Hello,

We build and run paint booths for furniture, machine cabinets and vehicle parts. Hand spraying costs us paint and people, so we want a six-axis robot arm on a floor pedestal, carrying a rotary bell atomizer. We expect to take 400 a year.

The work hangs from a conveyor. The shoulder pivot should stand 1.3 to 1.6 m above the floor, with at least 2.5 m from there to the wrist. The arm must sweep 280° about its pedestal, and its three large axes must turn at 160°/s. Each wrist axis needs a full turn either way, in any combination. An error of 5 mm at the bell's edge does no harm.

Payload is 15 kg, with its centre of mass up to 250 mm ahead of the tool flange and 100 mm off its axis. The atomizer locates on an 88 mm pilot and a 3 mm pin at 47.5 mm radius, and is held by an M105 x 2 ring nut. It needs paint, solvent, many air lines and a high-voltage cable. None of these may lie exposed on the last 350 mm of arm before the flange, where they drip on the work.

The booth is Zone 1, with solvent vapour, overspray and daily wiping, so the arm must meet the IEC 60079 standards for that zone. We run two shifts. The supply is 400 V three-phase, of which the arm may draw 3 kW on average. The controller stands outside.

Our floors take four M20 anchors on a 690 x 436 mm rectangle. Arm and pedestal together should stay under 750 kg.

We aim at a build cost of 38,000 euros, without controller and atomizer. The maker has machining, gear cutting, grinding, sheet metal, welding and assembly in house, and buys castings, forgings, mouldings, extrusions, rubber parts, stampings and standard drives.

Regards,
Booth projects, purchasing

# The design

**What the booth and the reach ask**

The hard case is the arm stretched out level with 15 kg at its end. I allow 100 kg for the lower arm, 55 for the elbow with its motors, 25 for the forearm and 20 for the wrist. About the shoulder axis, J2, that gives 9.81 x (15 x 3.2 + 20 x 2.8 + 25 x 2.1 + 55 x 1.4 + 100 x 0.6) = 2.9 kN m. Every kilogram far out costs torque. The other two demands are that no spark reaches the vapour, and that the hoses survive a wrist that turns a long way.

**Two equal links on a fixed post**

Lower arm and forearm are 1,400 mm each, so the wrist reaches 2,800 mm from J2. J2 lies 835 mm above the base's mounting face. A pedestal lifts that face to 600 mm and the shoulder to 1,435 mm. A base cast that tall would need a far larger pattern and core; square tube of 100 x 6, welded to plates, does the job cheaply. Four hollow M30 jack screws level the base, and M16 bolts pass through them.

The base stands still, so it is grey iron. The moving castings are aluminium A356-T6. Iron for turret and lower arm, some 41 litres of metal, would add 41 x (7.1 - 2.7) = 180 kg and break the 750 kg limit.

**Keeping vapour away from the motors**

Flameproof motors on six axes would be heavy and dear. Instead, ordinary servos sit inside the castings, which are swept by clean air. It enters the base, passes turret, lower arm and elbow, and leaves by a vent on the forearm's rear flange. A flow switch there proves five changes of air before power comes on, and a pressure switch on the base cuts the power if overpressure fails. Gaskets and cord are FKM, which resists solvents such as xylene but swells in ketones and acetates. The buyer must name the booth's solvents; if they hold these, the seals need another rubber.

**Getting cables through 280° of sweep**

A motor in line with each large joint is simple, but it fills the axis and drives the cables outside into the overspray. I use hollow cycloidal reducers, with the motor beside the axis on a spur pair. On J1 and J2 that is 92 and 22 teeth of module 2, 114 mm apart, around a tube of 72 mm bore. The harness twists along the axis: 160° over 450 mm is 355° a metre on J1. J3 is the worst, with 165° over 365 mm, or 452° a metre, and the cables bear 500.

J1 and J2 share one drive, which halves the number of different large reducers, motors and gears. The cost aim decides that.

| Axis | Ratio | Top speed from the motor | Weight torque | Drive, rated / peak |
|---|---|---|---|---|
| J1 | 35 x 92/22 = 146 | 4,000 rpm / 146 = 164°/s | none | 2,950 / 7,500 N m |
| J2 | 146 | 164°/s | 2,900 N m | 2,950 / 7,500 N m |
| J3 | 36 x 86/26 = 119 | 3,200 rpm / 119 = 161°/s | about 710 N m | 950 / 2,450 N m |

The reducers bring their own main bearings.

**A wrist that the hoses pass through**

An ordinary wrist would carry the hoses outside, which the last 350 mm forbids. I use three roll axes set 70° apart, with a clear bore of 62 mm. Twenty hoses of 6 mm, seven of 3 mm and one 4 mm cable fill (20 x 36 + 7 x 9 + 16) / 62² = 21 % of it, so they can turn and slide.

Wrist motors out at the wrist would need no shafts. But motors and gearheads weigh 12 kg, and moving them 1.25 m outward adds 147 N m to J2, which has about 50 to spare. They stay in the elbow. Three 25 x 2.5 mm tube shafts carry the drive forward at no more than 5,500 / 15 = 367 rpm. The highest shaft torque, the gearhead's peak of 70 N m, gives 42 MPa in the tube's reamed ends.

Pinions of 17, 22 and 27 teeth turn rings of 87, 82 and 77 on three nested tubes, and bevels carry J5 and J6 round the bends. With the payload's centre at its worst, the load is 64 N m on J4, 53 on J5 and 15 on J6, plus some 10 N m for the knuckles. The axes are rated at 93, 90 and 45 N m.

The 5 mm allowance lets me use plain gears rather than zero-play drives. A ring mesh has 0.105 mm of play: on J5, 0.105 / 61.5 = 1.7 mrad, or 0.9 mm at a bell half a metre away.

**Making 400 a year**

The large castings are sand cast round cores, with 1.2° of draft and raised faces for milling. Die-casting tools would not pay at this number, and could not form the closed rooms. The lower arm is a closed box: a 7 mm deck with hand holes lies under its cover, because an open tray would twist easily.

The forearm is an aluminium extrusion 873 mm long, welded to two milled flanges. The closed part houses the shafts, and an open channel takes the hoses. At 350 m a year it carries its own die, and it needs no core. The 6 mm covers are laser-cut, the 15 mm floor plate is cut by plasma, and gaskets are cut on rule dies. Spur gears are hobbed and bevels milled from 42CrMo4, the wrist's pinion shafts are hobbed from 16MnCr5, and their teeth are hardened.

Reducers, motors, gearheads, bearings, seals, connectors and the atomizer are bought.

**Stopping an arm that runs away**

One degree past the controller's limit, a flat pin on each large joint (J2 has two) meets a soft steel tube between two caps. The tube bears the drive's peak torque; an overrun at speed folds it, and it is renewed. I estimate 110 kN at no more than 168 mm on J1 and J2, or 18.5 kN m. Sixteen M12 screws at 50 kN grip the reducer's case with 16 x 50 x 0.15 x 0.171 = 20.5 kN m. If J2 takes that blow across the pedestal's corners, one anchor sees 18.5 x √(1 / 0.436² + 1 / 0.690²) / 2 = 25 kN.

**Hoses that wear, and how to reach them**

No clip grips a hose that goes to the atomizer. The 6 mm air hoses lie loose in a sleeve, and all the atomizer's air hoses in an acetal block and two acetal eyes; the paint hoses run in sleeves and a guide tube. Plain acetal, polyethylene and PVC charge up under the daily wiping and the rubbing of the hoses, and can spark. IEC 60079-0 lets long parts of such plastics be at most 30 mm wide in Zone 1, and the sleeves, guide tube, liner and conduit are 42 to 96. So the block, the eyes, the guide tube, the acetal liner in the wrist's bore and the cables' PVC conduit are of static-dissipative grades, and all three sleeves are of antistatic polyethylene. What holds each part also earths it to the arm: screws the block, a steel sleeve the liner, the metal gland the conduit, bare steel clips the eyes and the air sleeve, and aluminium clamps the guide tube. The other two sleeves sit in that tube in bushes of conductive rubber. The wrist's twist spreads over about 3.5 m of most hoses and 2 m of the thin pilot lines.

**Order of assembly**

The pedestal is anchored and the base levelled on it. The turret, with both large drives inside, is lowered on and screwed from below through the base's floor opening. Lower arm, elbow and forearm follow. The wrist is built and shimmed on a bench, and bolted on whole. The harness goes in before the covers close, and the process hoses and the atomizer follow. Removable covers give access to every cable clip, and each gear room has its own grease ports.

**Check against the brief**

- Reach 2.5 m: met, 2.8 m. Shoulder height: met, 1.435 m.
- Sweep 280°: met, 320°. Large axes at 160°/s: geared for 161°/s at the slowest; to be tested with the full payload at full stretch.
- Wrist, a full turn each way in any combination: met by the axes, at ±540° each. The hoses then twist 1,080°, and their life is to be tested. All three axes at 540° in one sense must not be programmed: at 1,620° of twist a solvent hose may tear. The controller must therefore hold the sum of the three angles within 3 x 360 = 1,080° either way, in hand jogging too; that limit isn't in the model yet.
- Payload 15 kg: to be tested. J2 has almost no rated torque to spare at full stretch. The weights I allowed must first be replaced by the pieces' own; if those are higher, the arm must be lightened.
- 5 mm at the bell: to be tested. I estimate 3 mm of play in the wrist.
- No exposed hose on the last 350 mm: met, about 430 mm.
- Atomizer and floor interfaces, 400 V supply: met, with an 88 mm pilot, a 3 mm pin hole at 47.5 mm radius and an M105 x 2 thread, four M20 anchors on 690 x 436 mm, and 400 V motors. The floor's concrete is still to be checked for 25 kN an anchor.
- Mass under 750 kg: met by estimate, 654 kg, which includes the atomizer.
- Zone 1: to be tested, with the purge and the earthing of the plastic hose guides and conduit.
- Two-shift life and 3 kW average: to be tested.
- Cost, 38,000 euros: not costed; it needs quotes for castings and bought parts. The shared drive, the extruded forearm, the sand castings and the plain wrist gears serve it.

One weak spot I accept: the wrist axes are coupled, so they cannot all run at top speed together. Three more points stay open. The stop forces are estimates, and the grip on J1 and J2 is only a tenth above them, so the buffer tubes must be crushed on a press before release. On J3 the case screws grip 17 x 20 x 0.15 x 0.12 = 6.1 kN m against a blow of up to 55 x 0.118 = 6.5, so the joint may slip and need its zero set again; it must get dowels or larger screws. The lower arm's long rim may hold small voids, so the first castings are to be inspected there.

design.py (build123d, millimetres) builds the pieces and their assembly, and ends with product, the parts list, where each made piece names the folder of its shop programs. Its other words: bodies: what moves as one, the first standing still; joins: how the copies of a body hold; joints: a tree, each at 0 in the pose drawn; loops: pins that close a linkage; couples: gears, screws, belts and cables; order: each copy with the way it comes from, and how far; show: about six seconds of the product at work; stands: false if it is held, hung or bolted down; mounted: what a wall, door or bench holds; yearly: how many are made in a year; spec: the ratings, loads, sizes and flows of such a product; drives: what moves each axis; tools: tool points with their payload; harnesses: wires and cables with their ends, holds and runs, cut to length. Part 1 of 6:

FILE: design.py
"""Six-axis paint robot with purged castings, a hollow three-roll wrist and a bell atomizer, on a welded pedestal."""
import math
from functools import cache
from types import SimpleNamespace
from typing import NamedTuple

from build123d import *


# ---- Axes and pose
MOUNT_Z = 600  # the base's mounting face above the floor
J2_Z, ARM_L, FOREARM_L = 835, 1400, 1400
WRIST_ANGLE, WRIST_LINK = 70, 110  # from one roll axis to the next; between their two crossings
BASE_FRONT = 90  # the conduit leaves at the base's back
Q1, Q2, FOREARM_DIP, Q4, Q5, Q6 = 110, -17, 5.5, 22, 90, -142.5
Q3 = FOREARM_DIP - Q2
J1_LIMITS, J2_LIMITS, J3_LIMITS, WRIST_LIMITS = (-160, 160), (-140, 140), (-255, 75), (-540, 540)
# Each axis is mastered on two gauge pins, in a reamed hole on either side of its seam: a flat gauge lies against both when J1 and J2 stand at
# these angles, and the other axes at zero
J1_MASTER, J2_MASTER, GAUGE_HOLE, WRIST_GAUGE_HOLE = 55, 45, (6, 9), (3, 4)

# ---- Common
DRAFT = math.tan(math.radians(1.2))
GASKET_T, GASKET_GAP = 2, 1.6  # 60 Shore A, as cut and as squeezed
COVER_T = 6  # stiff enough to keep the gasket squeezed between two screws
LEAD_IN, SPOT_FACE, PRINT_L, PILOT_PLAY, DOWEL_PLAY = 0.5, 2, 30, 0.16, 0.03
PITCH = {3: 0.5, 4: 0.7, 5: 0.8, 6: 1, 8: 1.25, 10: 1.5, 12: 1.75, 16: 2, 20: 2.5, 30: 2, 9.73: 0.907, 13.16: 1.337, 20.96: 1.814}
G18, G14, G12 = 9.73, 13.16, 20.96  # pipe threads to ISO 228
CLEARANCE = {3: 3.4, 4: 4.5, 5: 5.5, 6: 6.6, 8: 9, 10: 11, 12: 13.5, 16: 17.5, 20: 22, G14: 13.6, G12: 21.4}  # ISO 273 for screws
WASHER = {10: (20, 2), 12: (24, 2.5)}  # diameter, thickness
COUNTERBORE = {3: 6.5, 5: 10, 6: 11, 8: 15, 10: 18, 12: 20}

# ---- Pedestal
LEG, LEG_WALL, LEG_R, LEG_AT = 100, 6, 10, 220
FOOT_PLATE, FOOT_AT, ANCHOR_AT = (230, 136, 20), (265, 218), 80
TOP_PAD, PEDESTAL_H = (136, 136, 20), 568
LEG_L = PEDESTAL_H - TOP_PAD[2] - FOOT_PLATE[2]
RAIL, RAIL_L, RAIL_Z = (80, 100), 2 * LEG_AT - LEG, (70, 498)
STUD_AT = 218
JACK_L, JACK_HEAD, JACK_AF, JACK_BORE = 108, 18, 32, 18

# ---- Base
BASE_FOOT, BASE_FOOT_T, BASE_FOOT_R = 252, 24, 34
BASE_ROWS = [(0, 243, 146), (235, 224, 112), (283, 203, 84)]  # height, half width, half length of a side between the cut corners
BASE_ROOM_ROWS = [(30, 226, 135), (230, 210, 106), (262, 196, 88)]
BASE_BOSS_D, BASE_TOP, BASE_POST_H, BASE_POST_AT, J1_Z = 384, 297, 323, 258, 292
BASE_SIDE, SIDE_COVER, SIDE_COVER_Z, SIDE_WINDOW = 256, (280, 216), 132, (226, 160)
VALVE_COVER, VALVE_COVER_Z, VALVE_WINDOW = (140, 176), 112, (92, 128)
CONDUIT_BOX, CONDUIT_FACE = (-137, 127, 158), 256  # from x, to x, height
CONDUIT_PLATE, CONDUIT_PLATE_AT, CONDUIT_WINDOW = (206, 128), (21, 86), (166, 78)
PURGE_INLET = (-111, 120)
FLOOR_PLATE_D, FLOOR_PLATE_T, FLOOR_RECESS, FLOOR_OPENING = 318, 15, 17, 270
CONDUIT_D, CONDUIT_BORE, CONDUIT_PITCH, CONDUIT_GROOVE = 96, 80, 14, 1.5
CONDUIT_WAY = [(21, -306, 686), (20, -400, 664), (4, -472, 587), (-41, -520, 438), (-145, -545, 272), (-290, -535, 136), (-449, -525, 62),
               (-672, -555, 50), (-911, -579, 49), (-1167, -640, 49), (-1351, -744, 49), (-1479, -928, 49), (-1530, -1050, 49)]
PURGE_TUBE_D, TIE_T, TIE_W, TIE_RIBS = 16, 1.2, 6, (10, 26, 54, 84, 119, 151)

# ---- Turret: x ahead, y toward the dome
RING_D, RING_Z, NECK_D = 434, (306, 357), 414
COLUMN_X, COLUMN_Y, COLUMN_Z, COLUMN_R = 224, (-180, 226), (381, 800), (45, 48)
BARREL_D, BARREL_Y, BARREL_RISE = 444, (-222, 140), 70
TURRET_WALL, TURRET_FLOOR = 13, 10
J2_Y = -238  # the J2 reducer's output face
RIM_Y, RIM_LEAN, RIM_T, RIM_W = 5, 30, 17, 24
DOME_RIM = [(220, -272, 218), (-220, -272, 218), (-220, 384, 110), (-186, 432, 36), (186, 432, 36), (220, 384, 110)]
DOME_SIDES = [(199, -251, 197), (-199, -251, 197), (-199, 300, 400), (-125, 520, 0), (125, 520, 0), (199, 300, 400)]
DOME_BACK = [(-345, -90, 0), (-125, 152, 900), (95, 308, 230), (332, 226, 190), (438, -90, 0)]  # along the rim, height
DOME_FLANGE, DOME_WALL, DOME_EDGE = 9, 7, 26
PAD_X, PAD_HOLES, PAD_DOWELS = 230, [(-82, 415), (99, 415), (-94, 762), (8, 762)], [(-38, 415), (-38, 762)]
SIDE_PAD, SIDE_PAD_Y, SIDE_PAD_Z, SIDE_PAD_HOLES = (112, 62), -214, 418, (36, 15)
LUG_Y, LUG_W, BARREL_PAD, BARREL_PAD_AT = 226, 72, (46, 54), (233, -192)  # the last: from the J2 axis, and y
ACCESS_PLATE, ACCESS_AT, ACCESS_WINDOW = (140, 120), (-60, 591), (92, 72)
EYE_AT = (100, -185, 1040)  # a like seat behind J2 takes a second eye for transport
TEST_PORT = (55, 424)

# ---- Lower arm: x from J2 to J3, z from the cover toward the turret
ARM_Y = -361
ARM_R, ARM_SIDE, ARM_FACE, ARM_BEVEL = (224, 162), 89, 133, 46
ARM_HUB_H, ARM_BOSS_D, ARM_BOSS_H, ARM_PAD_H = 136, 274, 223, 138
ARM_RIM, ARM_RIM_H, ARM_SKIN, ARM_DECK, ARM_COVER_BAYS = 18, 19, 8, 7, 12  # the deck under the cover closes the section against twist
ARM_CORD, ARM_GROOVE, ARM_GROOVE_AT = 4, (5, 3.2), 16  # the cover squeezes its cord by 20 %; the groove's width and depth, its way in from the edge
ARM_CLIP_X, ARM_CLIP_Z, ARM_EARTH = (350, 700, 1060), 70, (372, -36)
ARM_OPENINGS = [(0, 240), *[(x, 130) for x in ARM_CLIP_X], (ARM_L, 180)]  # in the deck, for the hubs' screws and for a hand at each clip
ARM_LUG, ARM_LUG_X, ARM_RIB = (56, 44), 238, (24, 304)
ARM_PAD_HOLES = [(x, s * y) for x, y in ((939, 98), (391, 100)) for s in (1, -1)]
ARM_STRIP_HOLES = [(x, s * y) for x, y in ((585, 135), (454, 141), (323, 147)) for s in (1, -1)]

# ---- Elbow: x along the forearm, y toward the dome
ELBOW_FRONT, ELBOW_Y, ELBOW_FLARE, ELBOW_WALL, BULKHEAD_T = 290, (-135, 132), -155, 10, 24
ELBOW_SIDE = [(ELBOW_FRONT, 142, 0), (-156, 142, 142), (-156, -204, 152), (ELBOW_FRONT, -142, 0)]
ELBOW_RIM = [(286, 140, 8), (-154, 140, 140), (-154, -202, 150), (286, -140, 8)]
ELBOW_RIM_W, ELBOW_RIM_T = 22, 14
ELBOW_BULGE = [(258, 100, 42), (-134, 116, 110), (-134, -186, 125), (258, -108, 42)]
ELBOW_DOME_H, ELBOW_DOME_FLANGE, ELBOW_DOME_EDGE, ELBOW_DOME_SLOPE, ELBOW_DOME_WALL = 98, 9, 28, 42, 5
J3_Y = -148  # the J3 reducer's output face
SHELF_Z, SHELF_HOLES, SHELF_POST = 148, [(40, 40), (40, 105), (170, 20), (170, -30)], 30
SHELF_DOWELS, ELBOW_LUG = [(40, 72.5), (170, -5)], (160, 200, 28, -151)  # the second, on the far wall: from x, to x, width, y
SHELF = [(198, -104, 30), (198, 130, 6), (-48, 130, 6), (-48, 50, 30), (-250, -10, 10), (-250, -104, 10)]
SHELF_T, FEED_CLIP_AT, LINE_CLIP_AT = 6, (-232, -48), (-160, -14, -65)  # the last: x, y, angle
BOX, BOX_AT, BOX_VENT, REGULATOR_AT = (120, 90, 54), (134, 83), (-28, 32), (-20, 112)
BLOCK, BLOCK_AT, BLOCK_LEAN, BLOCK_SKEW = (70, 200, 50), (116, -38), 55, 12  # across, along its slope, thick
BLOCK_BORE, BLOCK_MOUTH, BLOCK_WAYS = 24, 4, [(-17, 148), (0, 180), (17, 148)]
GUIDE_Z, GUIDE_HOLES = -186, [(x, y) for x in (85, 205) for y in (25, 95)]
GUIDE_PLATE, GUIDE_PLATE_AT, GUIDE_PLATE_T = (290, 140), (145, 76), 6
GUIDE_D, GUIDE_WALL, GUIDE_X, GUIDE_Y, GUIDE_BUSH_L = 55, 3, (-360, 426), 72, 40
CLAMP, CLAMP_X, CLAMP_BOLTS, CLAMP_GAP, CLAMP_PLATE_T = (30, 122, 45), (28, 266), 47, 1, 4
GUIDE_V = GUIDE_Z - GUIDE_PLATE_T - CLAMP[2]
SLEEVE_D, SLEEVE_BORE, SLEEVE_BEND = 42, 38, 120  # of the three protective hoses
EYE, EYE_MOUTH = (36, 42, 32), 2.5  # bore, diameter, length
SHEATH_WAY = [(GUIDE_X[1] - GUIDE_BUSH_L, GUIDE_Y, GUIDE_V), (490, GUIDE_Y, GUIDE_V), (622, -42, -84), (715, -42, -40)]
PAINT_SLEEVE_WAY = [(GUIDE_X[0] + GUIDE_BUSH_L, GUIDE_Y, GUIDE_V), (-390, GUIDE_Y, GUIDE_V), (-620, 72, -283), (-810, 95, -395), (-915, 185, -515), (-870, 420, -505), (-890, 640, -430),
                    (-928, 828, -135)]
FEED_AT = (FEED_CLIP_AT[1] - SLEEVE_D / 2 - 8, SHELF_Z + SHELF_POST + SHELF_T + SLEEVE_D / 2 + 2.6)  # y and z of the feed clip's eye
AIR_SLEEVE_WAY = [(-222, *FEED_AT), (-325, *FEED_AT), (-415, 5, -40), (-528, 134, -282), (-735, 240, -580), (-745, 385, -490), (-725, 520, -350), (-755, 655, -175)]

# ---- Forearm: u toward the dome, v up
FLANGE_T, FRONT_T = 18, 24  # the front flange is thick enough to keep its threads blind, clear of the weld
REAR_FLANGE = [(130, 139, 6), (-153, 135, 10), (-153, -135, 10), (130, -139, 6)]
FOREARM_SECTION = [(104, 0, 30), (76, 97, 12), (-8, 97, 8), (-8, 46, 7), (40, 38, 36), (40, -38, 36), (-8, -46, 7), (-8, -97, 8), (76, -97, 12)]
FOREARM_WALL = 5
GUSSET, GUSSET_T, GUSSET_V = (190, 100), 8, 76
EDGE_HOLES = (45, 175)  # spare threads for process gear in the rear flange's top edge, from its far corner
LAND_X, LAND_V = (400, 640, 880, 1120), 66  # screws beside the channel
OUTLET_AT, OUTLET_PLATE, OUTLET_BODY = (-92, -101), (66, 32, 8), (28, 70)  # of the purge air
SHAFT_ANGLES = (78, 0, -78)  # where the shafts of J4, J5 and J6 lie round the wrist's axis

# ---- Wrist: lengths run from the crossing of two axes outward
WRIST_BORE = 66
COLLAR_Z, COLLAR_D, COLLAR_PCD, COLLAR_SEAT = (80, 195), (186, 230), 208, 171
COLLAR_BOLTS = [s * a for a in (39, 65, 115, 141) for s in (1, -1)]
LOBE_R, LOBE_AT = 40, (87, 51)  # collar and front flange swell round the forearm's two corners, to leave its weld a land; the second: radius, angle
COLLAR_BOSS = (103, 30, 88)  # radius of its top, width, z of its front
FOREARM_X = (ELBOW_FRONT + FLANGE_T, FOREARM_L - COLLAR_Z[1] - FRONT_T)
KNUCKLE_1 = SimpleNamespace(ball=136, room=(124, 114), rear=(156, 70), front=(144, 58), socket=(132, 53), seat=(126, 50), throat=(121, 31), gauge=(170, 180), plug_z=40, inlet=60)
KNUCKLE_BAND, KNUCKLE_LUG = (164, 10), (16, 22)  # round the first knuckle's rear: diameter, width; and the lug on it that J4 is mastered by
KNUCKLE_2 = SimpleNamespace(ball=114, room=(99, 87), rear=(126, 44), front=(118, 54), socket=(109, 37), seat=(96, 46), throat=(91, 20), gauge=(125, 90), plug_z=18, inlet=75)
TOOL_FLANGE_D, TOOL_FLANGE_Z, TOOL_THREAD, TOOL_PILOT = 108, (62, 98), 105, 88
ATOMIZER = [(120, 98), (136, 102), (140, 112), (140, 150), (134, 180), (122, 212), (118, 240)]  # diameter, length from the J5 crossing
ATOMIZER_KNEE, ATOMIZER_ANGLE, ATOMIZER_SEAMS, NOSE_Z = 400, 60, (120, 355), (58, 165)
ATOMIZER_NUT_D, SPANNER_HOLE, SPANNER_ANGLES = 124, (5, 4), (60, 180, 300)  # in the ring nut and in the air shroud

# ---- Drives of J1 and J2, and of J3: z from the reducer's output face toward the motor, which stands at +x
MAIN = SimpleNamespace(
    output_d=250, output_pcd=200, output_screw=12, output_screw_l=45, recess=5, web=25,
    flange_d=370, flange_z=(30, 58), nose_d=290, case_d=310, case_top=105, case_pcd=342, case_screw=12, case_screw_l=40, slots=(160, 200),
    tube=(72, 80), tube_out=45, seal=(100, 10), input_d=132, input_top=113, gear_pilot=96, gear_pcd=116, gear_screw=6,
    module=2, teeth=92, pinion_teeth=22, face=22, ratio=35,
    lid_r=135, lid_t=58, lid_wall=14, lid_boss=24, pocket=32, lid_pcd=230, lid_screw=8, lid_screw_l=70,
    motor=140, motor_l=282, motor_pilot=130, motor_pcd=165, motor_screw=10, shaft=24, key=(8, 3),  # IEC 60072 flange FF165
    bracket_x=-50, stop_r=168, stop_span=40, blade=(12, 2), stop_foot=(80, 24, 12), foot_screw=(10, 16), foot_screw_x=30,
    stop_block=(128, 26, 26), stop_corner=7.5, stop_groove=16, stop_screw=(10, 35), stop_screw_x=52, buffer=(22, 2.5, 60), buffer_cap=(27, 7))
SMALL = SimpleNamespace(
    output_d=170, output_pcd=130, output_screw=10, output_screw_l=35, recess=4, web=20,
    flange_d=256, flange_z=(23, 43), nose_d=200, case_d=220, case_top=80, case_pcd=239, case_screw=8, case_screw_l=30, slots=(180,),
    tube=(49, 55), tube_out=120, seal=(72, 8), input_d=100, input_top=87, gear_pilot=68, gear_pcd=86, gear_screw=6,
    module=1.5, teeth=86, pinion_teeth=26, face=16, ratio=36,
    lid_r=98, lid_t=48, lid_wall=12, lid_boss=17, pocket=26, lid_pcd=170, lid_screw=6, lid_screw_l=60,
    motor=108, motor_l=200, motor_pilot=95, motor_pcd=115, motor_screw=8, shaft=19, key=(6, 2.5),  # IEC 60072 flange FF115
    bracket_x=-34, stop_r=118, stop_span=30, blade=(8, 1.5), stop_foot=(56, 14, 9), foot_screw=(6, 12), foot_screw_x=21,
    stop_block=(80, 18, 18), stop_corner=5.5, stop_groove=10.5, stop_screw=(6, 25), stop_screw_x=31, buffer=(15, 1.8, 22), buffer_cap=(18, 6))
OUTPUT_SCREWS, GEAR_SCREWS, LID_ANGLES, MOTOR_FLANGE, MOTOR_PLAY = 12, 6, (62, 105, 148, -148, -105, -62), 14, 0.1
PINION_HUB, LID_PILOT, LID_FILLET, PRESSURE_ANGLE, BACKLASH = 14, 4, 3, 20, 0.04  # the last is the share of a module by which each tooth is thinned
CASE_SCREW_STEP, TUBE_WALL = 20, 3  # degrees; no screw stands where the flange is slotted for a stop pin
# A degree past the controller's limit the flat stop pin, which is let into the reducer's flange, comes through one fork of the stop block and
# meets the buffer: a soft steel tube (diameter, wall, length) between two hard caps. The tube bears the drive's peak torque. An overrun at full
# speed shears the near cap's screw and folds the tube against the far fork; tube and screw are then renewed. On J1 and J2 it takes 3.5 kJ in
# 39 mm, at 110 kN at most; on J3 0.65 kJ in 14 mm, at 55 kN. Pin and buffer with both overruns fill stop_span degrees.
OVERRUN, STOP_PLAY, BLADE_FILLET, BLOCK_BACK, CAP_SPIGOT, BUFFER_PLAY, BUFFER_SCREW, CAP_THREAD = 1, 1.5, 1, 14, 2, 0.3, (3, 16), 4
CORD, TUBE_CORD, TUBE_GROOVE = 3, 2, (12, 14.65)  # O-rings, squeezed by 14 to 23 %
BRACKET_W, BRACKET_FOOT, BRACKET_H, BRACKET_T, BRACKET_CLIP, BRACKET_EARTH = 56, 44, 130, 5, (18, 118), (18, 75)
BRACKET_HOLES = [(-32, 14), (-32, -14)]
CLIP_SCREW, CLIP_SCREW_AT, CLIP_BAND, CLIP_W = 5, 22, 2.5, 12
CLIP_BORES = {"Trunk clip": 26, "Arm clip": 20, "Hose clip": EYE[1], "Line clip": 9, "Feed clip": SLEEVE_D}
BOARD, BOARD_CORNER, BOARD_AT, BOARD_T, STANDOFF_H = (130, 80), 3, (0, 75), 1.6, 12
CELLS_AT, CELL_PEGS = [(-1, 7), (-1, 27)], [(2.75, 6), (49.25, -6)]  # Keystone 2460 holders for AA cells
CONNECTOR_AT, CONNECTOR_HOLES, CONNECTOR_Z, FLOOR_BRACKET_AT, EARTH_AT = (0, -104), [(-48, 0), (48, 0)], 58, (-22, 4), (74, -68)
EARTH_BAR, EARTH_BAR_AT, EARTH_BAR_HOLES, EARTH_WAYS, EARTH_PITCH = (10, 104, 12), (105, 0), [(0, 46), (0, -46)], 11, 7
EARTH_WASHER_T, EARTH_RING_T = 1.2, 1
GLAND_WAYS = [((-12, -7), 24), ((15, 9), 11), ((-2, 20), 7)]  # place and diameter of the power cable, the signal cable and the purge cable

# ---- Wrist drive
RING_MODULE, SHAFT_AT, RING_BACKLASH = 1.5, 78, 0.035  # 0.1 of backlash in each mesh, which bears 0.14 of run-out and centre error
RINGS = {4: (87, 130, 150), 5: (82, 153, 169), 6: (77, 179, 191)}  # teeth, from z, to z; each is small enough to pass the pinions before it
GEARHEAD_RATIO, GEARHEAD_L, GEARHEAD_PILOT, GEARHEAD_SHAFT, GEARHEAD_BOLTS = 15, 75, 50, (8, 14, 42), (40, 15)  # the fourth: to its shoulder, its spline and its end
WRIST_MOTOR = SimpleNamespace(motor=70, motor_l=128, motor_pilot=60, motor_pcd=75, motor_screw=5, shaft=14, key=(5, 2))  # IEC 60072 flange FF75
SPLINE = SimpleNamespace(d=16, module=0.5, teeth=30, shift=0.8, play=0.015)  # involute spline JIS D 2001, 16 x 30 x 0.5, centred on its flanks
COUPLING = SimpleNamespace(nose=22, pilot=16.5, spline=(10, 34), body=42, length=54, spigot=20.5, press=0.03)
PINION_BEARING, NEEDLE, PINION_SEAL = (17, 35, 10), (10, 14, 10), (20, 35, 7)  # 6003-2RS, HK1010, DIN 3760
NEEDLE_SEAT = NEEDLE[1] - 0.03  # the HK1010's drawn cup is sized and held by its seat: 14 R7 in light metal
KEEPER, KEEPER_GROOVE = (30, 52, 9), (49, 3, 5.65)  # the ring that holds the seal and shuts the ball bearing in; its O-ring's groove: diameter, from, to
DRIVE_TUBE, COUPLING_X = (25, 2.5), (ELBOW_FRONT + GEARHEAD_SHAFT[0] + 1, FOREARM_L - COLLAR_Z[1] - KEEPER[2] - PINION_BEARING[2])
BEVEL_MODULE, BEVEL_CONE, BEVEL_PLAY = 2, 90 - WRIST_ANGLE / 2, 0.01  # the bevels are lapped in pairs, and shimmed to twice this play
SMALL_BEVEL = SimpleNamespace(teeth=42, face=8, bore=WRIST_BORE, back_d=85)
LARGE_BEVEL = SimpleNamespace(teeth=58, face=10, bore=96, back_d=115)
THIN, SEAL_W, SHIM_T = 8, 4, 1  # section of the thin bearings; width of their seals; a shim, which is ground to suit
J4_BEARING, J5_BEARING, J6_BEARING = 150, 110, 80  # bores
MIDDLE_Z, CORE_Z, IDLER_Z = (54, 92), (39, 148), (39, 51)  # the bearings of J5's tube, of J6's tube and of the idler
SPIGOT_PLAY, CLAMP_PLAY, WRIST_SCREW, WRIST_SCREW_L, HUB_SCREW_L, WRIST_DOWEL = 0.04, 0.2, 4, 16, 50, (4, 8)
HUB_THREAD, IDLER_THREAD, FINE_PITCH, THREAD_RELIEF = 108, 74, 1, 1.5
# What holds the threaded pieces while they are tightened: across the flats, number of flats, from z, to z
HUB_FLATS, BEVEL_FLATS, IDLER_SOCKET = (111, 6, 44, 49), (87, 12, 36, 50), (63, 12, 38, 52)
LOCK_SCREW, LOCK_DOG, LOCK_HOLE, HUB_LOCKS, IDLER_LOCKS = (4, 8), (2.5, 2), (2.6, 1.8), 60, 40  # ISO 4028; the holes that its dog enters, and how many go round
BEND_HALF, BEND_LEGS = (62, 65), (37, 57)  # bore, diameter; the front and the rear leg
THROAT_R, THROAT_LAND, BEND_SWELL = 12, 0.02, (71, 26.4)  # the inner corner's curve runs out just inside the bore; the wall round it is thicker: diameter, to z
X_RING, X_RING_GROOVE, GUIDE_GROOVE, GUIDE_RING_Z = 2.62, (69.7, 31.8, 34.6), (68.1, 2.5), (28.3, 52)  # cord; diameter, from, to; diameter, width
LINER_SEAL = (70, 85, 8)  # DIN 3760
RETAINER_T, RETAINER_LAND, RETAINER_SCREWS, RADIAL_ANGLES = 7, 0.15, 8, (45, 135, 225, 315)
J4_JOINT, J5_JOINT, J6_JOINT, JOINT_T = (141, 12), (103, 8), (73, 8), 8  # circle and number of the screws; from the shaft's end to their heads
COLLAR_BORE, COLLAR_STEP, COLLAR_PLUG, COLLAR_INLET, PLUG_L = 136, 113, (98, 52), (185, 160), 8  # the third and fourth: z, angle


# ================================================================ Sketch and feature helpers

def corner_arcs(corners):
    """For a polygon of (x, y, radius): each corner as one point, or as the start, middle and end of its arc."""
    arcs = []
    for before, (x, y, radius), after in zip(corners[-1:] + corners, corners, corners[1:] + corners[:1]):
        at = Vector(x, y)
        back, on = (Vector(*before[:2]) - at).normalized(), (Vector(*after[:2]) - at).normalized()
        half = math.radians(back.get_angle(on)) / 2
        run = radius / math.tan(half)
        arcs.append([at + back * run, at + (back + on).normalized() * (radius / math.sin(half) - radius), at + on * run] if radius else [at])
    return arcs


def outline(corners, plane=Plane.XY):
    """A sketch of a polygon with rounded corners."""
    arcs = corner_arcs(list(corners))
    with BuildSketch(plane) as sketch:
        with BuildLine():
            for arc, following in zip(arcs, arcs[1:] + arcs[:1]):
                if len(arc) == 3:
                    ThreePointArc(*arc)
                Line(arc[-1], following[0])
        make_face()
    return sketch.sketch


def inset(corners, by, least=3):
    """The same outline, smaller all round."""
    ring = list(zip(corners[-1:] + corners, corners, corners[1:] + corners[:1]))
    sense = math.copysign(1, sum(b[0] * c[1] - c[0] * b[1] for _, b, c in ring))
    smaller = []
    for before, (x, y, radius), after in ring:
        a, b = Vector(x - before[0], y - before[1]).normalized(), Vector(after[0] - x, after[1] - y).normalized()
        shift = Vector(-a.Y - b.Y, a.X + b.X) * (sense * by / (1 + a.dot(b)))
        smaller.append((x + shift.X, y + shift.Y, radius and max(radius - by * math.copysign(1, a.cross(b).Z * sense), least)))
    return smaller


def frame(x0, x1, y0, y1, radius=0):
    return [(x1, y0, radius), (x1, y1, radius), (x0, y1, radius), (x0, y0, radius)]


def panel(size, radius=0, at=(0, 0)):
    return frame(at[0] - size[0] / 2, at[0] + size[0] / 2, at[1] - size[1] / 2, at[1] + size[1] / 2, radius)


def octagon(half, side, radius=0):
    return [(x, y, radius) for x, y in ((half, -side), (half, side), (side, half), (-side, half), (-half, side), (-half, -side), (-side, -half), (side, -half))]


def prism(corners, plane, start, end):
    with BuildPart() as body:
        extrude(outline(corners, plane.offset(start)), end - start, dir=plane.z_dir)
    return body.part


def tapered(plane, *rows):
    """A body through outlines (height, corners), straight from each to the next."""
    with BuildPart() as body:
        loft([outline(corners, plane.offset(height)).face() for height, corners in rows], ruled=True)
    return body.part


def drafted(corners, plane, start, end, draft=DRAFT):
    return tapered(plane, (start, corners), (end, inset(corners, abs(end - start) * draft)))


def blend(body, radius, *bosses):
    """Adds bosses to the casting that is being built, with a fillet where they meet it above its joint face."""
    before = body.part
    add(bosses)
    fillet([edge for edge in new_edges(before, *bosses, combined=body.part) if abs(edge.center().Z) > 5], radius)


def broken(profile):
    """A half section of (diameter, z) or (diameter, z, chamfer) as points (radius, z)."""
    points = [Vector(p[0] / 2, p[1]) for p in profile]
    cut = []
    for before, at, after, given in zip(points[-1:] + points, points, points[1:] + points[:1], profile):
        cut += [at + (other - at).normalized() * given[2] for other in (before, after)] if len(given) > 2 else [at]
    return [(p.X, p.Y) for p in cut]


def half_section(profile):
    with BuildSketch(Plane.XZ) as sketch:
        with BuildLine():
            Polyline(*broken(list(profile)), close=True)
        make_face()
    return sketch.sketch


def turned(profile):
    with BuildPart() as body:
        revolve(half_section(profile), Axis.Z)
    return body.part


def rod(d, start, end, d_end=None):
    return turned([(0, start), (d, start), (d_end or d, end), (0, end)])


def sleeve(bore, d, start, end, edge=LEAD_IN):
    return [(bore, start, edge), (d, start, edge), (d, end, edge), (bore, end, edge)]


def polar(radius, angle):
    return radius * math.cos(math.radians(angle)), radius * math.sin(math.radians(angle))


def bolt_circle(d, count):
    return [polar(d / 2, (k + 0.5) * 360 / count) for k in range(count)]


def four(x, y):
    return [(x, y), (-x, y), (-x, -y), (x, -y)]


def both_sides(points):
    return [*points, *[(-x, y) for x, y in reversed(points) if x]]


class Holes(NamedTuple):
    """Like holes in one face, whose normal points out of the metal."""
    face: Plane
    at: list
    d: float
    depth: float
    kind: str = "through"  # through, reamed, reamed blind, flat (a spot face), blind, tapped, tapped through
    counterbore: tuple = ()  # diameter, depth
    countersink: float = 0
    point: float = 0.18  # length of the drill's point, in diameters

    @property
    def drill_d(self):
        if "tapped" in self.kind:
            return round((self.d - PITCH[self.d]) * 20) / 20
        if "reamed" in self.kind:
            return self.d - 0.25 if self.d > 13 else round(self.d - 0.2, 1)
        return self.d

    @property
    def drill_depth(self):
        return self.depth + 2 * PITCH[self.d] if self.kind == "tapped" else self.depth + 0.6 * (self.kind == "reamed blind")


def seats(face, points, lift=0):
    return [face.location * Pos(x, y, lift) for x, y in points]


def drill(*rows):
    """Cuts the holes from the part that is being built."""
    for row in rows:
        profile = [(0, 0), (row.d, 0), (row.d, -row.depth), (0, -row.depth)]
        if row.kind == "tapped":
            profile[3:] = [(row.drill_d, -row.depth), (row.drill_d, -row.drill_depth), (0, -row.drill_depth - row.point * row.drill_d)]
        if "blind" in row.kind:
            profile[2:] = [(row.d, -row.drill_depth), (0, -row.drill_depth - row.point * row.d)]
        if row.counterbore:
            wide, deep = row.counterbore
            profile[1:2] = [(wide, 0), (wide, -deep), (row.d, -deep)]
        if row.countersink:
            profile[1:2] = [(row.countersink, 0), (row.d, (row.d - row.countersink) / 2)]
        cutter = turned(profile)
        add([seat * cutter for seat in seats(row.face, row.at)], mode=Mode.SUBTRACT, clean=False)


def gauge_hole(face, at=(0, 0), size=GAUGE_HOLE):
    return Holes(face, [at], *size, "reamed blind", point=0.3)


def radial_faces(d, z, angles=RADIAL_ANGLES):
    return [Plane(Rot(0, 0, a) * Pos(d / 2, 0, z) * Plane.YZ.location) for a in angles]


def top(z):
    return Plane.XY.offset(z)


def underside(z):
    """A face that looks down; its y runs against the piece's."""
    return Plane((0, 0, z), (1, 0, 0), (0, 0, -1))


def flipped(points):
    return [(x, -y) for x, y in points]


# ================================================================ Frames of the links

FLIP = Rot(180, 0, 0)
BEND = Rot(0, 180 - WRIST_ANGLE, 0) * Rot(0, 0, 180)  # from a knuckle's rear axis to its front axis; x points into the bend on both
BASE = Pos(0, 0, MOUNT_Z)
TURRET = BASE * Rot(0, 0, BASE_FRONT + Q1)
RIM = Plane(Pos(0, RIM_Y, J2_Z) * Rot(RIM_LEAN - 90, 0, 0))  # the shoulder dome's seat on the turret
SHOULDER = TURRET * Pos(0, 0, J2_Z) * Rot(0, Q2, 0)
ARM = SHOULDER * Plane((0, ARM_Y, 0), (0, 0, 1), (0, 1, 0)).location
ELBOW = SHOULDER * Pos(0, 0, ARM_L) * Rot(0, Q3, 0)
ACROSS = ELBOW * Plane.YZ.location  # the forearm's section, z along it
COLLAR = ELBOW * Plane((FOREARM_L, 0, 0), (0, 1, 0), (-1, 0, 0)).location
J4_REAR = COLLAR * Rot(0, 0, 180 - Q4)
J5_FRONT = J4_REAR * BEND
J5_REAR = J5_FRONT * Pos(0, 0, WRIST_LINK) * Rot(0, 0, 180 - Q5) * FLIP
J6_FRONT = J5_REAR * BEND
TOOL = J6_FRONT * Rot(0, 0, Q6)
NOSE = Pos(0, 0, ATOMIZER_KNEE) * Rot(0, ATOMIZER_ANGLE, 0)


# ================================================================ Outer bodies of the castings; stock is what the pattern adds on milled faces

def beyond(face, stock, reach):
    """All that lies past a milled face which the parting crosses along its y; the stock is a low roof, for draft."""
    ridge, eaves = [(0, 1.95 * stock, 0)] * bool(stock), stock and 1.95 * stock - 0.86 * reach * DRAFT
    return prism([(-reach, eaves, 0), *ridge, (reach, eaves, 0), (reach, 2 * reach, 0), (-reach, 2 * reach, 0)], Plane(face.location * Plane.XZ.location), -2 * reach, 2 * reach)


def base_side(turn, z):
    """The milled face of the base on that side: x across it, y up."""
    return Plane(Rot(0, 0, turn) * Plane.YZ.offset(BASE_SIDE).location * Pos(0, z))


VALVE_SIDE, BASE_SIDES = base_side(0, VALVE_COVER_Z), [base_side(turn, SIDE_COVER_Z) for turn in (90, 180)]
CONDUIT_WALL = Plane.XZ.offset(CONDUIT_FACE)
CONDUIT_SEAT = Plane(CONDUIT_WALL.location * Pos(*CONDUIT_PLATE_AT))


def base_body(stock=0):
    def block(x0, x1, y0, y1, height, lean=0):
        foot = frame(x0, x1, y0, y1, 9)
        head = [(x, y + lean * (y < (y0 + y1) / 2), r) for x, y, r in inset(foot, height * DRAFT)]
        return tapered(Plane.XY, (-stock, inset(foot, -stock * DRAFT)), (height, head))

    def box(turn, cover, z):
        half = cover[0] / 2 + 7
        return Rot(0, 0, turn) * block(-half, half, -BASE_SIDE - PRINT_L, -150, z + cover[1] / 2 + 3)

    with BuildPart() as body:
        add(tapered(Plane.XY, *[(z, octagon(wide, side, 40)) for z, wide, side in BASE_ROWS]))
        blend(body, 3, drafted(inset(panel((2 * BASE_FOOT, 2 * BASE_FOOT), BASE_FOOT_R), -stock * DRAFT), Plane.XY, -stock, BASE_FOOT_T + 2))
        blend(body, 4, rod(BASE_BOSS_D + 2, BASE_TOP - 24, BASE_TOP + stock, BASE_BOSS_D))
        # boxes for the three side covers and the conduit plate; on the pattern they run on as core prints
        blend(body, 3, box(90, VALVE_COVER, VALVE_COVER_Z), *[box(turn, SIDE_COVER, SIDE_COVER_Z) for turn in (180, 270)])
        add(block(CONDUIT_BOX[0] - 3, CONDUIT_BOX[1] + 3, -CONDUIT_FACE - PRINT_L, -150, CONDUIT_BOX[2]))
        blend(body, 3, block(-72, 110, -255, -150, 250, lean=20))
        # the post on which J1 is mastered, on its shoulder
        add(tapered(Plane.XY, (0, frame(-186, -50, -240, -120, 9)), (274, frame(-180, -66, -226, -126, 9))))
        add(tapered(Plane.XY, (270, frame(-176, -122, -225, -198, 6)), (BASE_POST_H, frame(-174, -124, -223, -200, 6))))
        if not stock:
            add(prism(panel((2 * BASE_SIDE, 2 * BASE_SIDE)), Plane.XY, 0, 2 * BASE_TOP), mode=Mode.INTERSECT)
    return body.part


def column(wall=0):
    """The turret's upright box, with draft both ways from its middle plane."""
    x, (y0, y1), (z0, z1) = COLUMN_X - wall, (COLUMN_Y[0] + wall, COLUMN_Y[1] - wall), (COLUMN_Z[0] + min(wall, TURRET_FLOOR), COLUMN_Z[1] - wall)
    lean = x * DRAFT
    with BuildPart() as body:
        add(prism([(0, y0, 0), (x, y0 + lean, COLUMN_R[0] - wall), (x, y1 - lean, COLUMN_R[1] - wall), (0, y1, 0)], Plane.XY, z0 - 10, z1 + 10))
        add(prism([(0, z0, 0), (2 * x, z0 + 2 * lean, 0), (2 * x, z1 - 2 * lean, 0), (0, z1, 0)], Plane.XZ, -300, 300), mode=Mode.INTERSECT)
        fillet([e for e in body.edges() if e.center().X > 1 and e.bounding_box().size.Z < 20], 8)
        mirror(about=Plane.YZ)
    return body.part


def barrel(wall, start):
    """The round of J2, whose top rises toward the dome."""
    r = BARREL_D / 2 - wall
    rise = BARREL_RISE / (BARREL_Y[1] - BARREL_Y[0])
    return tapered(Plane.XZ, *[(-y, frame(-r, r, J2_Z - r, J2_Z + r + (y - BARREL_Y[0]) * rise, r - 2)) for y in (start, BARREL_Y[1] - wall)])


def turret_pad(corners, stock):
    """A pad on the column's front, and its like on the back."""
    pad = drafted(corners, Plane.YZ, COLUMN_X - 6, PAD_X + 3, 0.1)
    if not stock:
        pad = pad.split(Plane.YZ.offset(PAD_X), Keep.BOTTOM)
    return [pad, pad.mirror(Plane.YZ)]


def ridge(corners, reach):
    """A boss across the turret's middle plane, with draft to both sides."""
    end = inset(corners, reach * DRAFT)
    return tapered(Plane.YZ, (-reach, end), (0, corners), (reach, end))


LOWER_PAD = [(122, 395, 19), (122, 435, 19), (-58, 435, 8), (-58, 472, 26), (-116, 472, 26), (-116, 395, 19)]
UPPER_PAD = [(30, 742, 18), (30, 780, 18), (-128, 780, 12), (-128, 742, 10), (-108, 742, 6), (-108, 690, 26), (-52, 690, 26), (-52, 742, 8)]
TURRET_PADS = [LOWER_PAD, UPPER_PAD, inset(panel(ACCESS_PLATE, 10, ACCESS_AT), -2)]
BARREL_PAD_FACE = Plane(Pos(0, BARREL_PAD_AT[1], J2_Z) * Rot(0, J2_MASTER, 0)).offset(BARREL_PAD_AT[0])


def turret_body(stock=0):
    z0, z1 = RING_Z
    with BuildPart() as body:
        add(column())
        blend(body, 8, barrel(0, BARREL_Y[0] - 8))
        add(beyond(Plane((0, BARREL_Y[0], J2_Z), (1, 0, 0), (0, -1, 0)), stock, 230), mode=Mode.SUBTRACT)
        foot = z0 - 3 * stock
        revolve(half_section([(0, foot), (RING_D, foot), (RING_D, z1 - 2), (NECK_D, z1 + 2), (NECK_D, 398), (340, 412), (0, 412)]), Axis.Z)
        if stock:
            add(beyond(underside(z0), stock, 230), mode=Mode.SUBTRACT)
        add([ridge(frame(y0, y1, z0 + 1, z1 - 2, 3), LUG_W / 2) for y0, y1 in ((195, LUG_Y), (BARREL_Y[0] + 1, -195))])
        add(ridge(frame(SIDE_PAD_Y, COLUMN_Y[0] + 8, SIDE_PAD_Z - SIDE_PAD[1] / 2, SIDE_PAD_Z + SIDE_PAD[1] / 2, 5), SIDE_PAD[0] / 2))
        add(drafted(panel(BARREL_PAD, 17), BARREL_PAD_FACE, -12, 0, 1.1))
        blend(body, 3, ridge(frame(EYE_AT[1] - 25, EYE_AT[1] + 25, EYE_AT[2] - 50, EYE_AT[2] + 5, 6), EYE_AT[0] + 22))
        blend(body, 2.5, *[pad for corners in TURRET_PADS for pad in turret_pad(corners, stock)])
        add(beyond(RIM, stock, 270), mode=Mode.SUBTRACT)
    return body.part


def shoulder_bulge(wall=0):
    """Steep sides under an arched back."""
    low = DOME_BACK[0][1] + 20
    with BuildPart() as body:
        add(prism(inset(DOME_BACK, wall), Plane.YZ, -250, 250))
        extrude(outline(inset(DOME_SIDES[::-1], wall + low * DRAFT), top(low)), 400, taper=math.degrees(math.atan(DRAFT)), mode=Mode.INTERSECT)
        back = [f for f in body.faces() if f.normal_at().Z > 0.1]
        fillet([e for f in back for e in f.edges() if sum(e in g.edges() for g in back) == 1 and e.center().Z > low + 1], DOME_EDGE - wall)
    return body.part


def arm_outline(by=0, plane=Plane.XY):
    r0, r1 = ARM_R[0] - by, ARM_R[1] - by
    touch = math.degrees(math.acos((r0 - r1) / ARM_L))
    (x0, y0), (x1, y1) = polar(r0, touch), polar(r1, touch)
    with BuildSketch(plane) as sketch:
        with BuildLine():
            ThreePointArc((x0, y0), (-r0, 0), (x0, -y0))
            Line((x0, -y0), (ARM_L + x1, -y1))
            ThreePointArc((ARM_L + x1, -y1), (ARM_L + r1, 0), (ARM_L + x1, y1))
            Line((ARM_L + x1, y1), (x0, y0))
        make_face()
    return sketch.sketch


ARM_BONE = [(939 + x, y, r) for x, y, r in ((36, 130, 33), (-36, 130, 33), (-36, 72, 25), (-26, 56, 20), (-26, -56, 20), (-36, -72, 25),
                                           (-36, -130, 33), (36, -130, 33), (36, -72, 25), (26, -56, 20), (26, 56, 20), (36, 72, 25))]
ARM_YOKE = [(x, s * y, r) for s in (1, -1) for x, y, r in ((418, 127, 6), (606, 119, 14), (606, 149, 14), (302, 162, 14), (302, 132, 14), (364, 129, 6))[::s]]


def arm_body(stock=0):
    with BuildPart() as body:
        loft([arm_outline(by, top(z)) for z, by in ((-stock, -stock * DRAFT), (ARM_SIDE, ARM_SIDE * DRAFT), (ARM_FACE, ARM_BEVEL))], ruled=True)
        blend(body, 2.5, rod(BARREL_D - 2, ARM_SIDE - 10, ARM_HUB_H + stock, BARREL_D - 5))
        blend(body, 8, Pos(ARM_L, 0) * rod(ARM_BOSS_D + 6, ARM_SIDE, ARM_BOSS_H + stock, ARM_BOSS_D))
        blend(body, 2.5, *[drafted(pad, Plane.XY, ARM_FACE - 2, ARM_PAD_H + stock, 0.1) for pad in (ARM_BONE, ARM_YOKE)])
        # the lug and the ribs on which J2 and J3 are mastered
        add(drafted(panel(ARM_LUG, 14, (ARM_LUG_X, 0)), Plane.XY, ARM_FACE - 2, ARM_HUB_H + stock, 0.1))
        add(drafted(panel(ARM_RIB, 6, (ARM_L, 0)), Plane.XY, ARM_BOSS_H + stock, ARM_SIDE, -DRAFT))
    return body.part


def elbow_slice(corners, y0, y1):
    """A part of the elbow between two depths; its outline is given at the dome's seat, and narrows away from it."""
    return tapered(Plane.XZ, *[(-y, inset(corners, (ELBOW_Y[1] - y) * DRAFT)) for y in (y0, y1)])


def elbow_body(stock=0):
    far, near = ELBOW_Y[0], ELBOW_Y[1] + stock
    with BuildPart() as body:
        add(elbow_slice([(x + PRINT_L, z + 3 * (z < 0), r) if x == ELBOW_FRONT else (x, z, r) for x, z, r in ELBOW_SIDE], ELBOW_FLARE, near))
        add(prism([(-200, far, 0), (160, far, 60), (225, ELBOW_FLARE - 1, 0), (-200, ELBOW_FLARE - 1, 0)], Plane.XY, -250, 250), mode=Mode.SUBTRACT)
        x0, x1, wide, y = ELBOW_LUG
        add(drafted(frame(x0, x1, -wide / 2, wide / 2, 4), Plane.XZ, -far - 2, -y, 0.1))
        # pads for the tube block above and the guide tube below
        add([elbow_slice(frame(x - 17, x + 17, 125, SHELF_Z + 5.6, 5), -48, near) for x in {x for x, _ in SHELF_HOLES}])
        add([elbow_slice(frame(x - 15, x + 15, GUIDE_Z - 5, -135, 5), 8, near) for x in {x for x, _ in GUIDE_HOLES}])
        if not stock:
            add(prism(frame(-200, ELBOW_FRONT, -200, 200), Plane.XY, GUIDE_Z, SHELF_Z), mode=Mode.INTERSECT)
    return body.part


ELBOW_SEAT = Plane.XZ.offset(-ELBOW_Y[1] - GASKET_GAP)  # the elbow dome bulges toward -z of this


def elbow_bulge(wall=0):
    height = ELBOW_DOME_H - wall
    crown = [(x - ELBOW_DOME_SLOPE * (x > 0) * height / ELBOW_DOME_H, y, r) for x, y, r in inset(ELBOW_BULGE, wall + 2 * height * DRAFT)]
    with BuildPart() as body:
        add(tapered(Plane.XY, (0, inset(ELBOW_BULGE, wall)), (-height, crown)))
        fillet(body.faces().sort_by(Axis.Z)[0].edges(), ELBOW_DOME_EDGE - wall)
    return body.part

LOBE_SPREAD = math.degrees(math.acos((COLLAR_D[1] / 2 - LOBE_R) / LOBE_AT[0]))  # to where a lobe's tangents touch the circle


def lobed_outline(d, swell=1, plane=Plane.XY):
    """A circle with two lobes, and tangents between them; without swell it is the plain circle, in as many edges."""
    (reach, angle), by, spread = LOBE_AT, (d - COLLAR_D[1]) / 2, LOBE_SPREAD
    rim = lambda a: Vector(polar(d / 2, a))
    lobe = [Vector(polar(reach, angle)) + Vector(polar(LOBE_R + by, angle + k * spread)) for k in (-1, 0, 1)]
    upper = [rim(angle - spread), *[p if swell else p.normalized() * d / 2 for p in lobe], rim(angle + spread)]
    lower = [Vector(p.X, -p.Y) for p in reversed(upper)]
    with BuildSketch(plane) as sketch:
        with BuildLine():
            for side, middle, other in ((upper, 180, lower), (lower, 0, upper)):
                for a, b in (side[:2], side[3:]):
                    Line(a, b) if swell else ThreePointArc(a, (a + b).normalized() * d / 2, b)
                ThreePointArc(*side[1:4])
                ThreePointArc(side[4], rim(middle), other[0])
        make_face()
    return sketch.sketch


def collar_body(stock=0):
    """A cone that swells to the front flange's outline, with a flute in front of each bolt and a boss for its grease plug."""
    (z0, z1), (d0, d1), (boss, wide, boss_z) = COLLAR_Z, COLLAR_D, COLLAR_BOSS
    with BuildPart() as body:
        loft([lobed_outline(d, swell, top(z)) for d, swell, z in ((d0 - stock / 2, 0, z0 - stock), (d1 - 1, 1, COLLAR_SEAT), (d1, 1, z1 + stock))], ruled=True)
        add(Rot(0, 0, COLLAR_PLUG[1]) * drafted(frame(boss - 20, boss, -wide / 2, wide / 2, 8), Plane.XY, boss_z, boss_z + 30, -DRAFT))
        flute = drafted(frame(-9, 40, -9, 9, 8.5), Plane.XY, COLLAR_SEAT - 2, z0 - 5, -DRAFT)
        add([Rot(0, 0, a) * Pos(COLLAR_PCD / 2, 0) * flute for a in COLLAR_BOLTS], mode=Mode.SUBTRACT)
    return body.part


def knuckle_slope(k):
    return math.atan2(k.rear[0] / 2, k.rear[1]) - math.asin(k.ball / 2 / math.hypot(k.rear[0] / 2, k.rear[1]))


def knuckle_body(k, stock=0):
    """A ball that runs tangentially into a cone at the rear, with a second cone at the front."""
    (rear_d, rear), (front_d, front), slope = k.rear, k.front, knuckle_slope(k)
    touch, end = polar(k.ball / 2, -math.degrees(slope)), rear + 2 * stock
    with BuildPart() as body:
        add(BEND * rod(k.ball - 0.6, 0, front + 2 * stock, front_d + (front_d - k.ball) * 2 * stock / front))
        split(bisect_by=top(rear - 2), keep=Keep.BOTTOM)
        with BuildSketch(Plane.XZ):
            with BuildLine():
                ThreePointArc((0, -k.ball / 2), polar(k.ball / 2, -45), touch)
                Polyline(touch, (rear_d / 2 + 2 * stock * math.tan(slope), end), (0, end), (0, -k.ball / 2))
            make_face()
        revolve(axis=Axis.Z)
        if k is KNUCKLE_1:
            (band_d, band), (lug_d, lug), (gauge_d, gauge) = KNUCKLE_BAND, KNUCKLE_LUG, k.gauge
            add(turned([(0, rear - band - 8), (band_d, rear - band, 1.5), (band_d, end), (0, end)]))
            add(Pos(polar((gauge_d - lug_d) / 2, gauge)) * turned([(0, rear - lug - 1), (lug_d, rear - lug, 3), (lug_d, end), (0, end)]))
        if stock:
            add([beyond(Plane(place * Rot(0, 0, 90)), stock, 90) for place in (Pos(0, 0, rear), BEND * Pos(0, 0, front))], mode=Mode.SUBTRACT)
    return body.part


def atomizer_body():
    d = ATOMIZER[-1][0]
    with BuildPart() as body:
        with BuildSketch(Plane.XZ):
            with BuildLine():
                flank = Spline(*[(wide / 2, z) for wide, z in ATOMIZER[2:]], tangents=((0, 1), (0, 1)))
                Polyline(flank @ 1, (d / 2, ATOMIZER_KNEE - 40), (0, ATOMIZER_KNEE - 40), (0, ATOMIZER[0][1]), *[(wide / 2, z) for wide, z in ATOMIZER[:3]])
            make_face()
        revolve(axis=Axis.Z)
        with BuildSketch(top(ATOMIZER_KNEE - 40)):
            Circle(d / 2)
        revolve(axis=Axis((40 / math.tan(math.radians(ATOMIZER_ANGLE / 2)), 0, ATOMIZER_KNEE - 40), (0, 1, 0)), revolution_arc=ATOMIZER_ANGLE)
        add(NOSE * rod(d, 40, NOSE_Z[0], d - 4))
        # seams at both ends of its cover
        add([turned([(wide + 2, z - 2), (wide + 2, z + 2), (wide - 2, z)]) for wide, z in zip((ATOMIZER[2][0], d), ATOMIZER_SEAMS)], mode=Mode.SUBTRACT)
    return body.part


# ================================================================ Pedestal

def make_pedestal_leg():
    with BuildPart() as leg:
        with BuildSketch():
            RectangleRounded(LEG, LEG, LEG_R)
            RectangleRounded(LEG - 2 * LEG_WALL, LEG - 2 * LEG_WALL, LEG_R - LEG_WALL, mode=Mode.SUBTRACT)
        extrude(amount=LEG_L)
        drill(*LEG_VENT)
    return leg.part


def make_pedestal_rail():
    with BuildPart() as rail:
        with BuildSketch():
            RectangleRounded(*RAIL, LEG_R)
            RectangleRounded(RAIL[0] - 2 * LEG_WALL, RAIL[1] - 2 * LEG_WALL, LEG_R - LEG_WALL, mode=Mode.SUBTRACT)
        extrude(amount=RAIL_L / 2, both=True)
        drill(*RAIL_VENT)
    return rail.part


LEG_VENT = [Holes(Plane.YZ.offset(LEG / 2), [(0, LEG_L / 2)], 4, LEG_WALL)]  # lets the welding gas out
RAIL_VENT = [Holes(Plane.XZ.offset(RAIL[1] / 2), [(0, 0)], 4, LEG_WALL)]
FOOT_PLATE_HOLES = [Holes(top(FOOT_PLATE[2]), [(ANCHOR_AT, 0)], CLEARANCE[20], FOOT_PLATE[2])]
TOP_PAD_HOLES = [Holes(top(TOP_PAD[2]), [(0, 0)], 16, TOP_PAD[2], "tapped through")]


def plate(corners, thickness, *holes, windows=()):
    with BuildPart() as part:
        extrude(outline(corners), thickness, dir=(0, 0, 1))
        for window in windows:
            extrude(outline(window), thickness, dir=(0, 0, 1), mode=Mode.SUBTRACT)
        drill(*holes)
    return part.part


def screw_holes(points, screw, thickness):
    return Holes(top(thickness), points, CLEARANCE[screw], thickness)


def gasket(corners, window, points, screw):
    return plate(corners, GASKET_T, screw_holes(points, screw, GASKET_T), windows=[window])


def make_foot_plate():
    return plate(panel(FOOT_PLATE, 4), FOOT_PLATE[2], *FOOT_PLATE_HOLES)


def make_top_pad():
    return plate(panel(TOP_PAD, 4), TOP_PAD[2], *TOP_PAD_HOLES)


JACK_THREAD = JACK_L - JACK_HEAD - 6
JACK_SCREW = [(JACK_BORE, 0), (30, 0, 1.5), (30, JACK_THREAD), (27, JACK_THREAD), (27, JACK_L - JACK_HEAD), (36, JACK_L - JACK_HEAD), (36, JACK_L, 1.5), (JACK_BORE, JACK_L)]


def make_jack_screw():
    """Hollow M30 x 2 screw that levels the base; the holding bolt passes through it."""
    with BuildPart() as screw:
        revolve(half_section(JACK_SCREW), Axis.Z)
        with BuildSketch(top(JACK_L)):
            Circle(25)
            RegularPolygon(JACK_AF / 2, 6, major_radius=False, mode=Mode.SUBTRACT)
        extrude(amount=-JACK_HEAD, mode=Mode.SUBTRACT)
    return screw.part


# ================================================================ Drives of the main axes

J1_DRIVE = Pos(0, 0, J1_Z) * Rot(0, 0, 15)  # on the turret
J2_DRIVE = Plane((0, J2_Y, J2_Z), (-1, 0, 0), (0, 1, 0)).location * Rot(0, 0, -10)  # on the turret
J3_DRIVE = Plane((0, J3_Y, 0), (0, 0, -1), (0, 1, 0)).location * Rot(0, 0, 20)  # on the elbow
J1_OUTPUT = Pos(0, 0, J1_Z)  # on the base
J2_OUTPUT, J3_OUTPUT = Pos(0, 0, J2_Y - ARM_Y), Pos(ARM_L, 0, J3_Y - ARM_Y)  # on the lower arm


def motor_at(j):
    return j.module * (j.teeth + j.pinion_teeth) / 2


def motor_points(j):
    return bolt_circle(j.motor_pcd, 4)


def stop_place(j, output, drive, travel, slots):
    """Where the stop block stands round an output: in the arc that the pins in these slots leave free. Its y points outward."""
    pin = (output.inverse() * drive * Pos(polar(1, sum(slots) / len(slots)))).position
    return Rot(0, 0, math.degrees(math.atan2(pin.Y, pin.X)) + sum(travel) / 2 + 90) * Pos(0, j.stop_r, j.recess)


PIN_SLOTS = [MAIN.slots[1:], MAIN.slots, SMALL.slots]  # J2 has a second pin, for its shorter travel
J1_STOP = stop_place(MAIN, BASE * J1_OUTPUT, TURRET * J1_DRIVE, [q - Q1 for q in J1_LIMITS], PIN_SLOTS[0])
J2_STOP = stop_place(MAIN, ARM * J2_OUTPUT, TURRET * J2_DRIVE, [Q2 - q for q in J2_LIMITS], PIN_SLOTS[1])
J3_STOP = stop_place(SMALL, ARM * J3_OUTPUT, ELBOW * J3_DRIVE, [q - Q3 for q in J3_LIMITS], PIN_SLOTS[2])


def stop_height(j):
    return j.flange_z[0] - j.recess - STOP_PLAY


def on_track(j, x):
    """A point of the pin's path over the block."""
    return x, round(math.sqrt(j.stop_r ** 2 - x ** 2) - j.stop_r, 1)


def buffer_end(j):
    return on_track(j, j.buffer[2] / 2 + j.buffer_cap[1])


def cap_places(j):
    """Each cap's face on the tube, with x toward its screw."""
    return [Plane((s * j.buffer[2] / 2, buffer_end(j)[1], stop_height(j) - j.buffer_cap[0] / 2), (0, 0, -1), (s, 0, 0)).location for s in (1, -1)]


def arch(j, radius, angle, half, corner=0):
    """An arc about the joint's axis, which runs on straight from that angle to either side."""
    apex = radius / math.cos(math.radians(angle)) - j.stop_r
    eaves = apex - half * math.tan(math.radians(angle))
    return [(half, eaves, corner), (0, apex, radius), (-half, eaves, corner)]


def stop_outline(j):
    half, inward, corner = j.stop_block[0] / 2, j.stop_block[1], j.stop_corner
    return [*arch(j, j.flange_d / 2 - 1, BLOCK_BACK, half, corner), (-half, -inward, corner), (half, -inward, corner)]


def stop_groove(j):
    outer, inner = [arch(j, j.stop_r + side * j.stop_groove / 2, j.stop_span / 2 + 5, 0.75 * j.stop_block[0]) for side in (1, -1)]
    return outer + inner[::-1]


def buffer_bay(j):
    """The gap between the forks, and the height of its floor."""
    half = buffer_end(j)[0] + BUFFER_PLAY / 2
    return frame(-half, half, -j.stop_block[1] - 10, j.flange_d / 2 - j.stop_r + 9), stop_height(j) - j.buffer_cap[0]


def head_room(d):
    """The counterbore for a cap screw's head."""
    return COUNTERBORE[d], d + 0.5


def stop_screws(j):
    return both_sides([on_track(j, j.stop_screw_x)])


def stop_screw_z(j):
    return -head_room(j.stop_screw[0])[1]


def stop_block_holes(j):
    d, (shear, shear_l), high, deep = j.stop_screw[0], BUFFER_SCREW, stop_height(j), j.stop_block[2]
    caps, floor = both_sides([((j.buffer[2] + j.buffer_cap[1]) / 2, buffer_end(j)[1])]), deep + buffer_bay(j)[1]
    return [Holes(top(high), stop_screws(j), CLEARANCE[d], high + deep, counterbore=(COUNTERBORE[d], high - stop_screw_z(j))),
            Holes(underside(-deep), flipped(caps), CLEARANCE[shear], floor, counterbore=(COUNTERBORE[shear], floor + CAP_THREAD - shear_l))]


def stop_block(j):
    """Its foot sits in a pocket of the link, so that its screws carry no shear."""
    high, (bay, floor) = stop_height(j), buffer_bay(j)
    with BuildPart() as block:
        add(prism(stop_outline(j), Plane.XY, -j.stop_block[2], high))
        add([prism(bay, Plane.XY, floor, high), prism(stop_groove(j), Plane.XY, 0, high)], mode=Mode.SUBTRACT)
        drill(*stop_block_holes(j))
    return block.part


def blade_outline(j):
    """Its ends are slanted, so that each meets its cap flat."""
    (wide, corner), meets = j.blade, math.radians(j.stop_span / 2 - OVERRUN)
    ends = [(((j.stop_r + y) * math.sin(meets) - buffer_end(j)[0]) / math.cos(meets), y) for y in (-wide / 2, wide / 2)]
    return [(x, y, corner) for x, y in both_sides(ends)]


def foot_screws(j):
    return both_sides([(j.foot_screw_x, 0)])


def stop_pin_holes(j):
    return [Holes(top(j.stop_foot[2]), foot_screws(j), j.foot_screw[0], j.stop_foot[2], "tapped through")]


def stop_pin(j):
    """A blade that stands edge on to the blow. The slot's wall takes the blow from its foot; the screws only keep it from tipping."""
    with BuildPart() as part:
        add(prism(panel(j.stop_foot, j.blade[1]), Plane.XY, 0, j.stop_foot[2]))
        add(prism(blade_outline(j), Plane.XY, -stop_height(j), 0))
        fillet(part.faces().filter_by(Plane.XY).sort_by(Axis.Z)[1].inner_wires()[0].edges(), BLADE_FILLET)
        drill(*stop_pin_holes(j))
    return part.part


def pin_place(j, slot):
    return Rot(0, 0, slot - 90) * Pos(0, j.stop_r, j.flange_z[0])


def foot_screw_z(j):
    return j.flange_z[1] - j.flange_z[0] - head_room(j.foot_screw[0])[1]


def buffer_profile(j):
    d, wall, length = j.buffer
    return [(d - 2 * wall, 0), (d, 0), (d, length), (d - 2 * wall, length)]


def cap_profile(j):
    (d, t), spigot = j.buffer_cap, j.buffer[0] - 2 * j.buffer[1] - BUFFER_PLAY
    return [(0, -CAP_SPIGOT), (spigot, -CAP_SPIGOT, LEAD_IN), (spigot, 0), (d, 0, 0.3), (d, t, 0.3), (0, t)]


def cap_holes(j):
    d, t = j.buffer_cap
    return [Holes(Plane.YZ.offset(d / 2), [(0, t / 2)], BUFFER_SCREW[0], CAP_THREAD + 1, "tapped")]


def make_main_stop_block():
    return stop_block(MAIN)


def make_elbow_stop_block():
    return stop_block(SMALL)


def make_main_stop_pin():
    return stop_pin(MAIN)


def make_elbow_stop_pin():
    return stop_pin(SMALL)


def make_main_buffer():
    return turned(buffer_profile(MAIN))


def make_elbow_buffer():
    return turned(buffer_profile(SMALL))


def make_main_buffer_cap():
    return drilled_ring(cap_profile(MAIN), *cap_holes(MAIN))


def make_elbow_buffer_cap():
    return drilled_ring(cap_profile(SMALL), *cap_holes(SMALL))


def stop_pocket(j):
    return inset(stop_outline(j), -PILOT_PLAY / 2)


def stop_seat(j):
    return prism(stop_pocket(j), Plane.XY, -j.stop_block[2], 0)


def stop_pad(j):
    """Metal round and under the pocket."""
    half, inward = j.stop_block[0] / 2 + 14, j.stop_block[1]
    return prism(frame(-half, half, -inward - 10, 2 * inward, 12), Plane.XY, stop_screw_z(j) - j.stop_screw[1] - 11, 0)


def on(place, face):
    return Plane(place * face.location)


def output_holes(j, place, stop):
    """In the link that an output is bolted to."""
    screws = bolt_circle(j.output_pcd, OUTPUT_SCREWS)
    return [Holes(on(place, top(0)), screws, CLEARANCE[j.output_screw], j.web + 3),
            Holes(on(place, underside(-j.web - 6)), screws, WASHER[j.output_screw][0] + 2, 6, "flat"),
            Holes(on(place * stop, top(-j.stop_block[2])), stop_screws(j), j.stop_screw[0], j.stop_screw[1] - stop_screw_z(j) - j.stop_block[2] + 2.5, "tapped")]
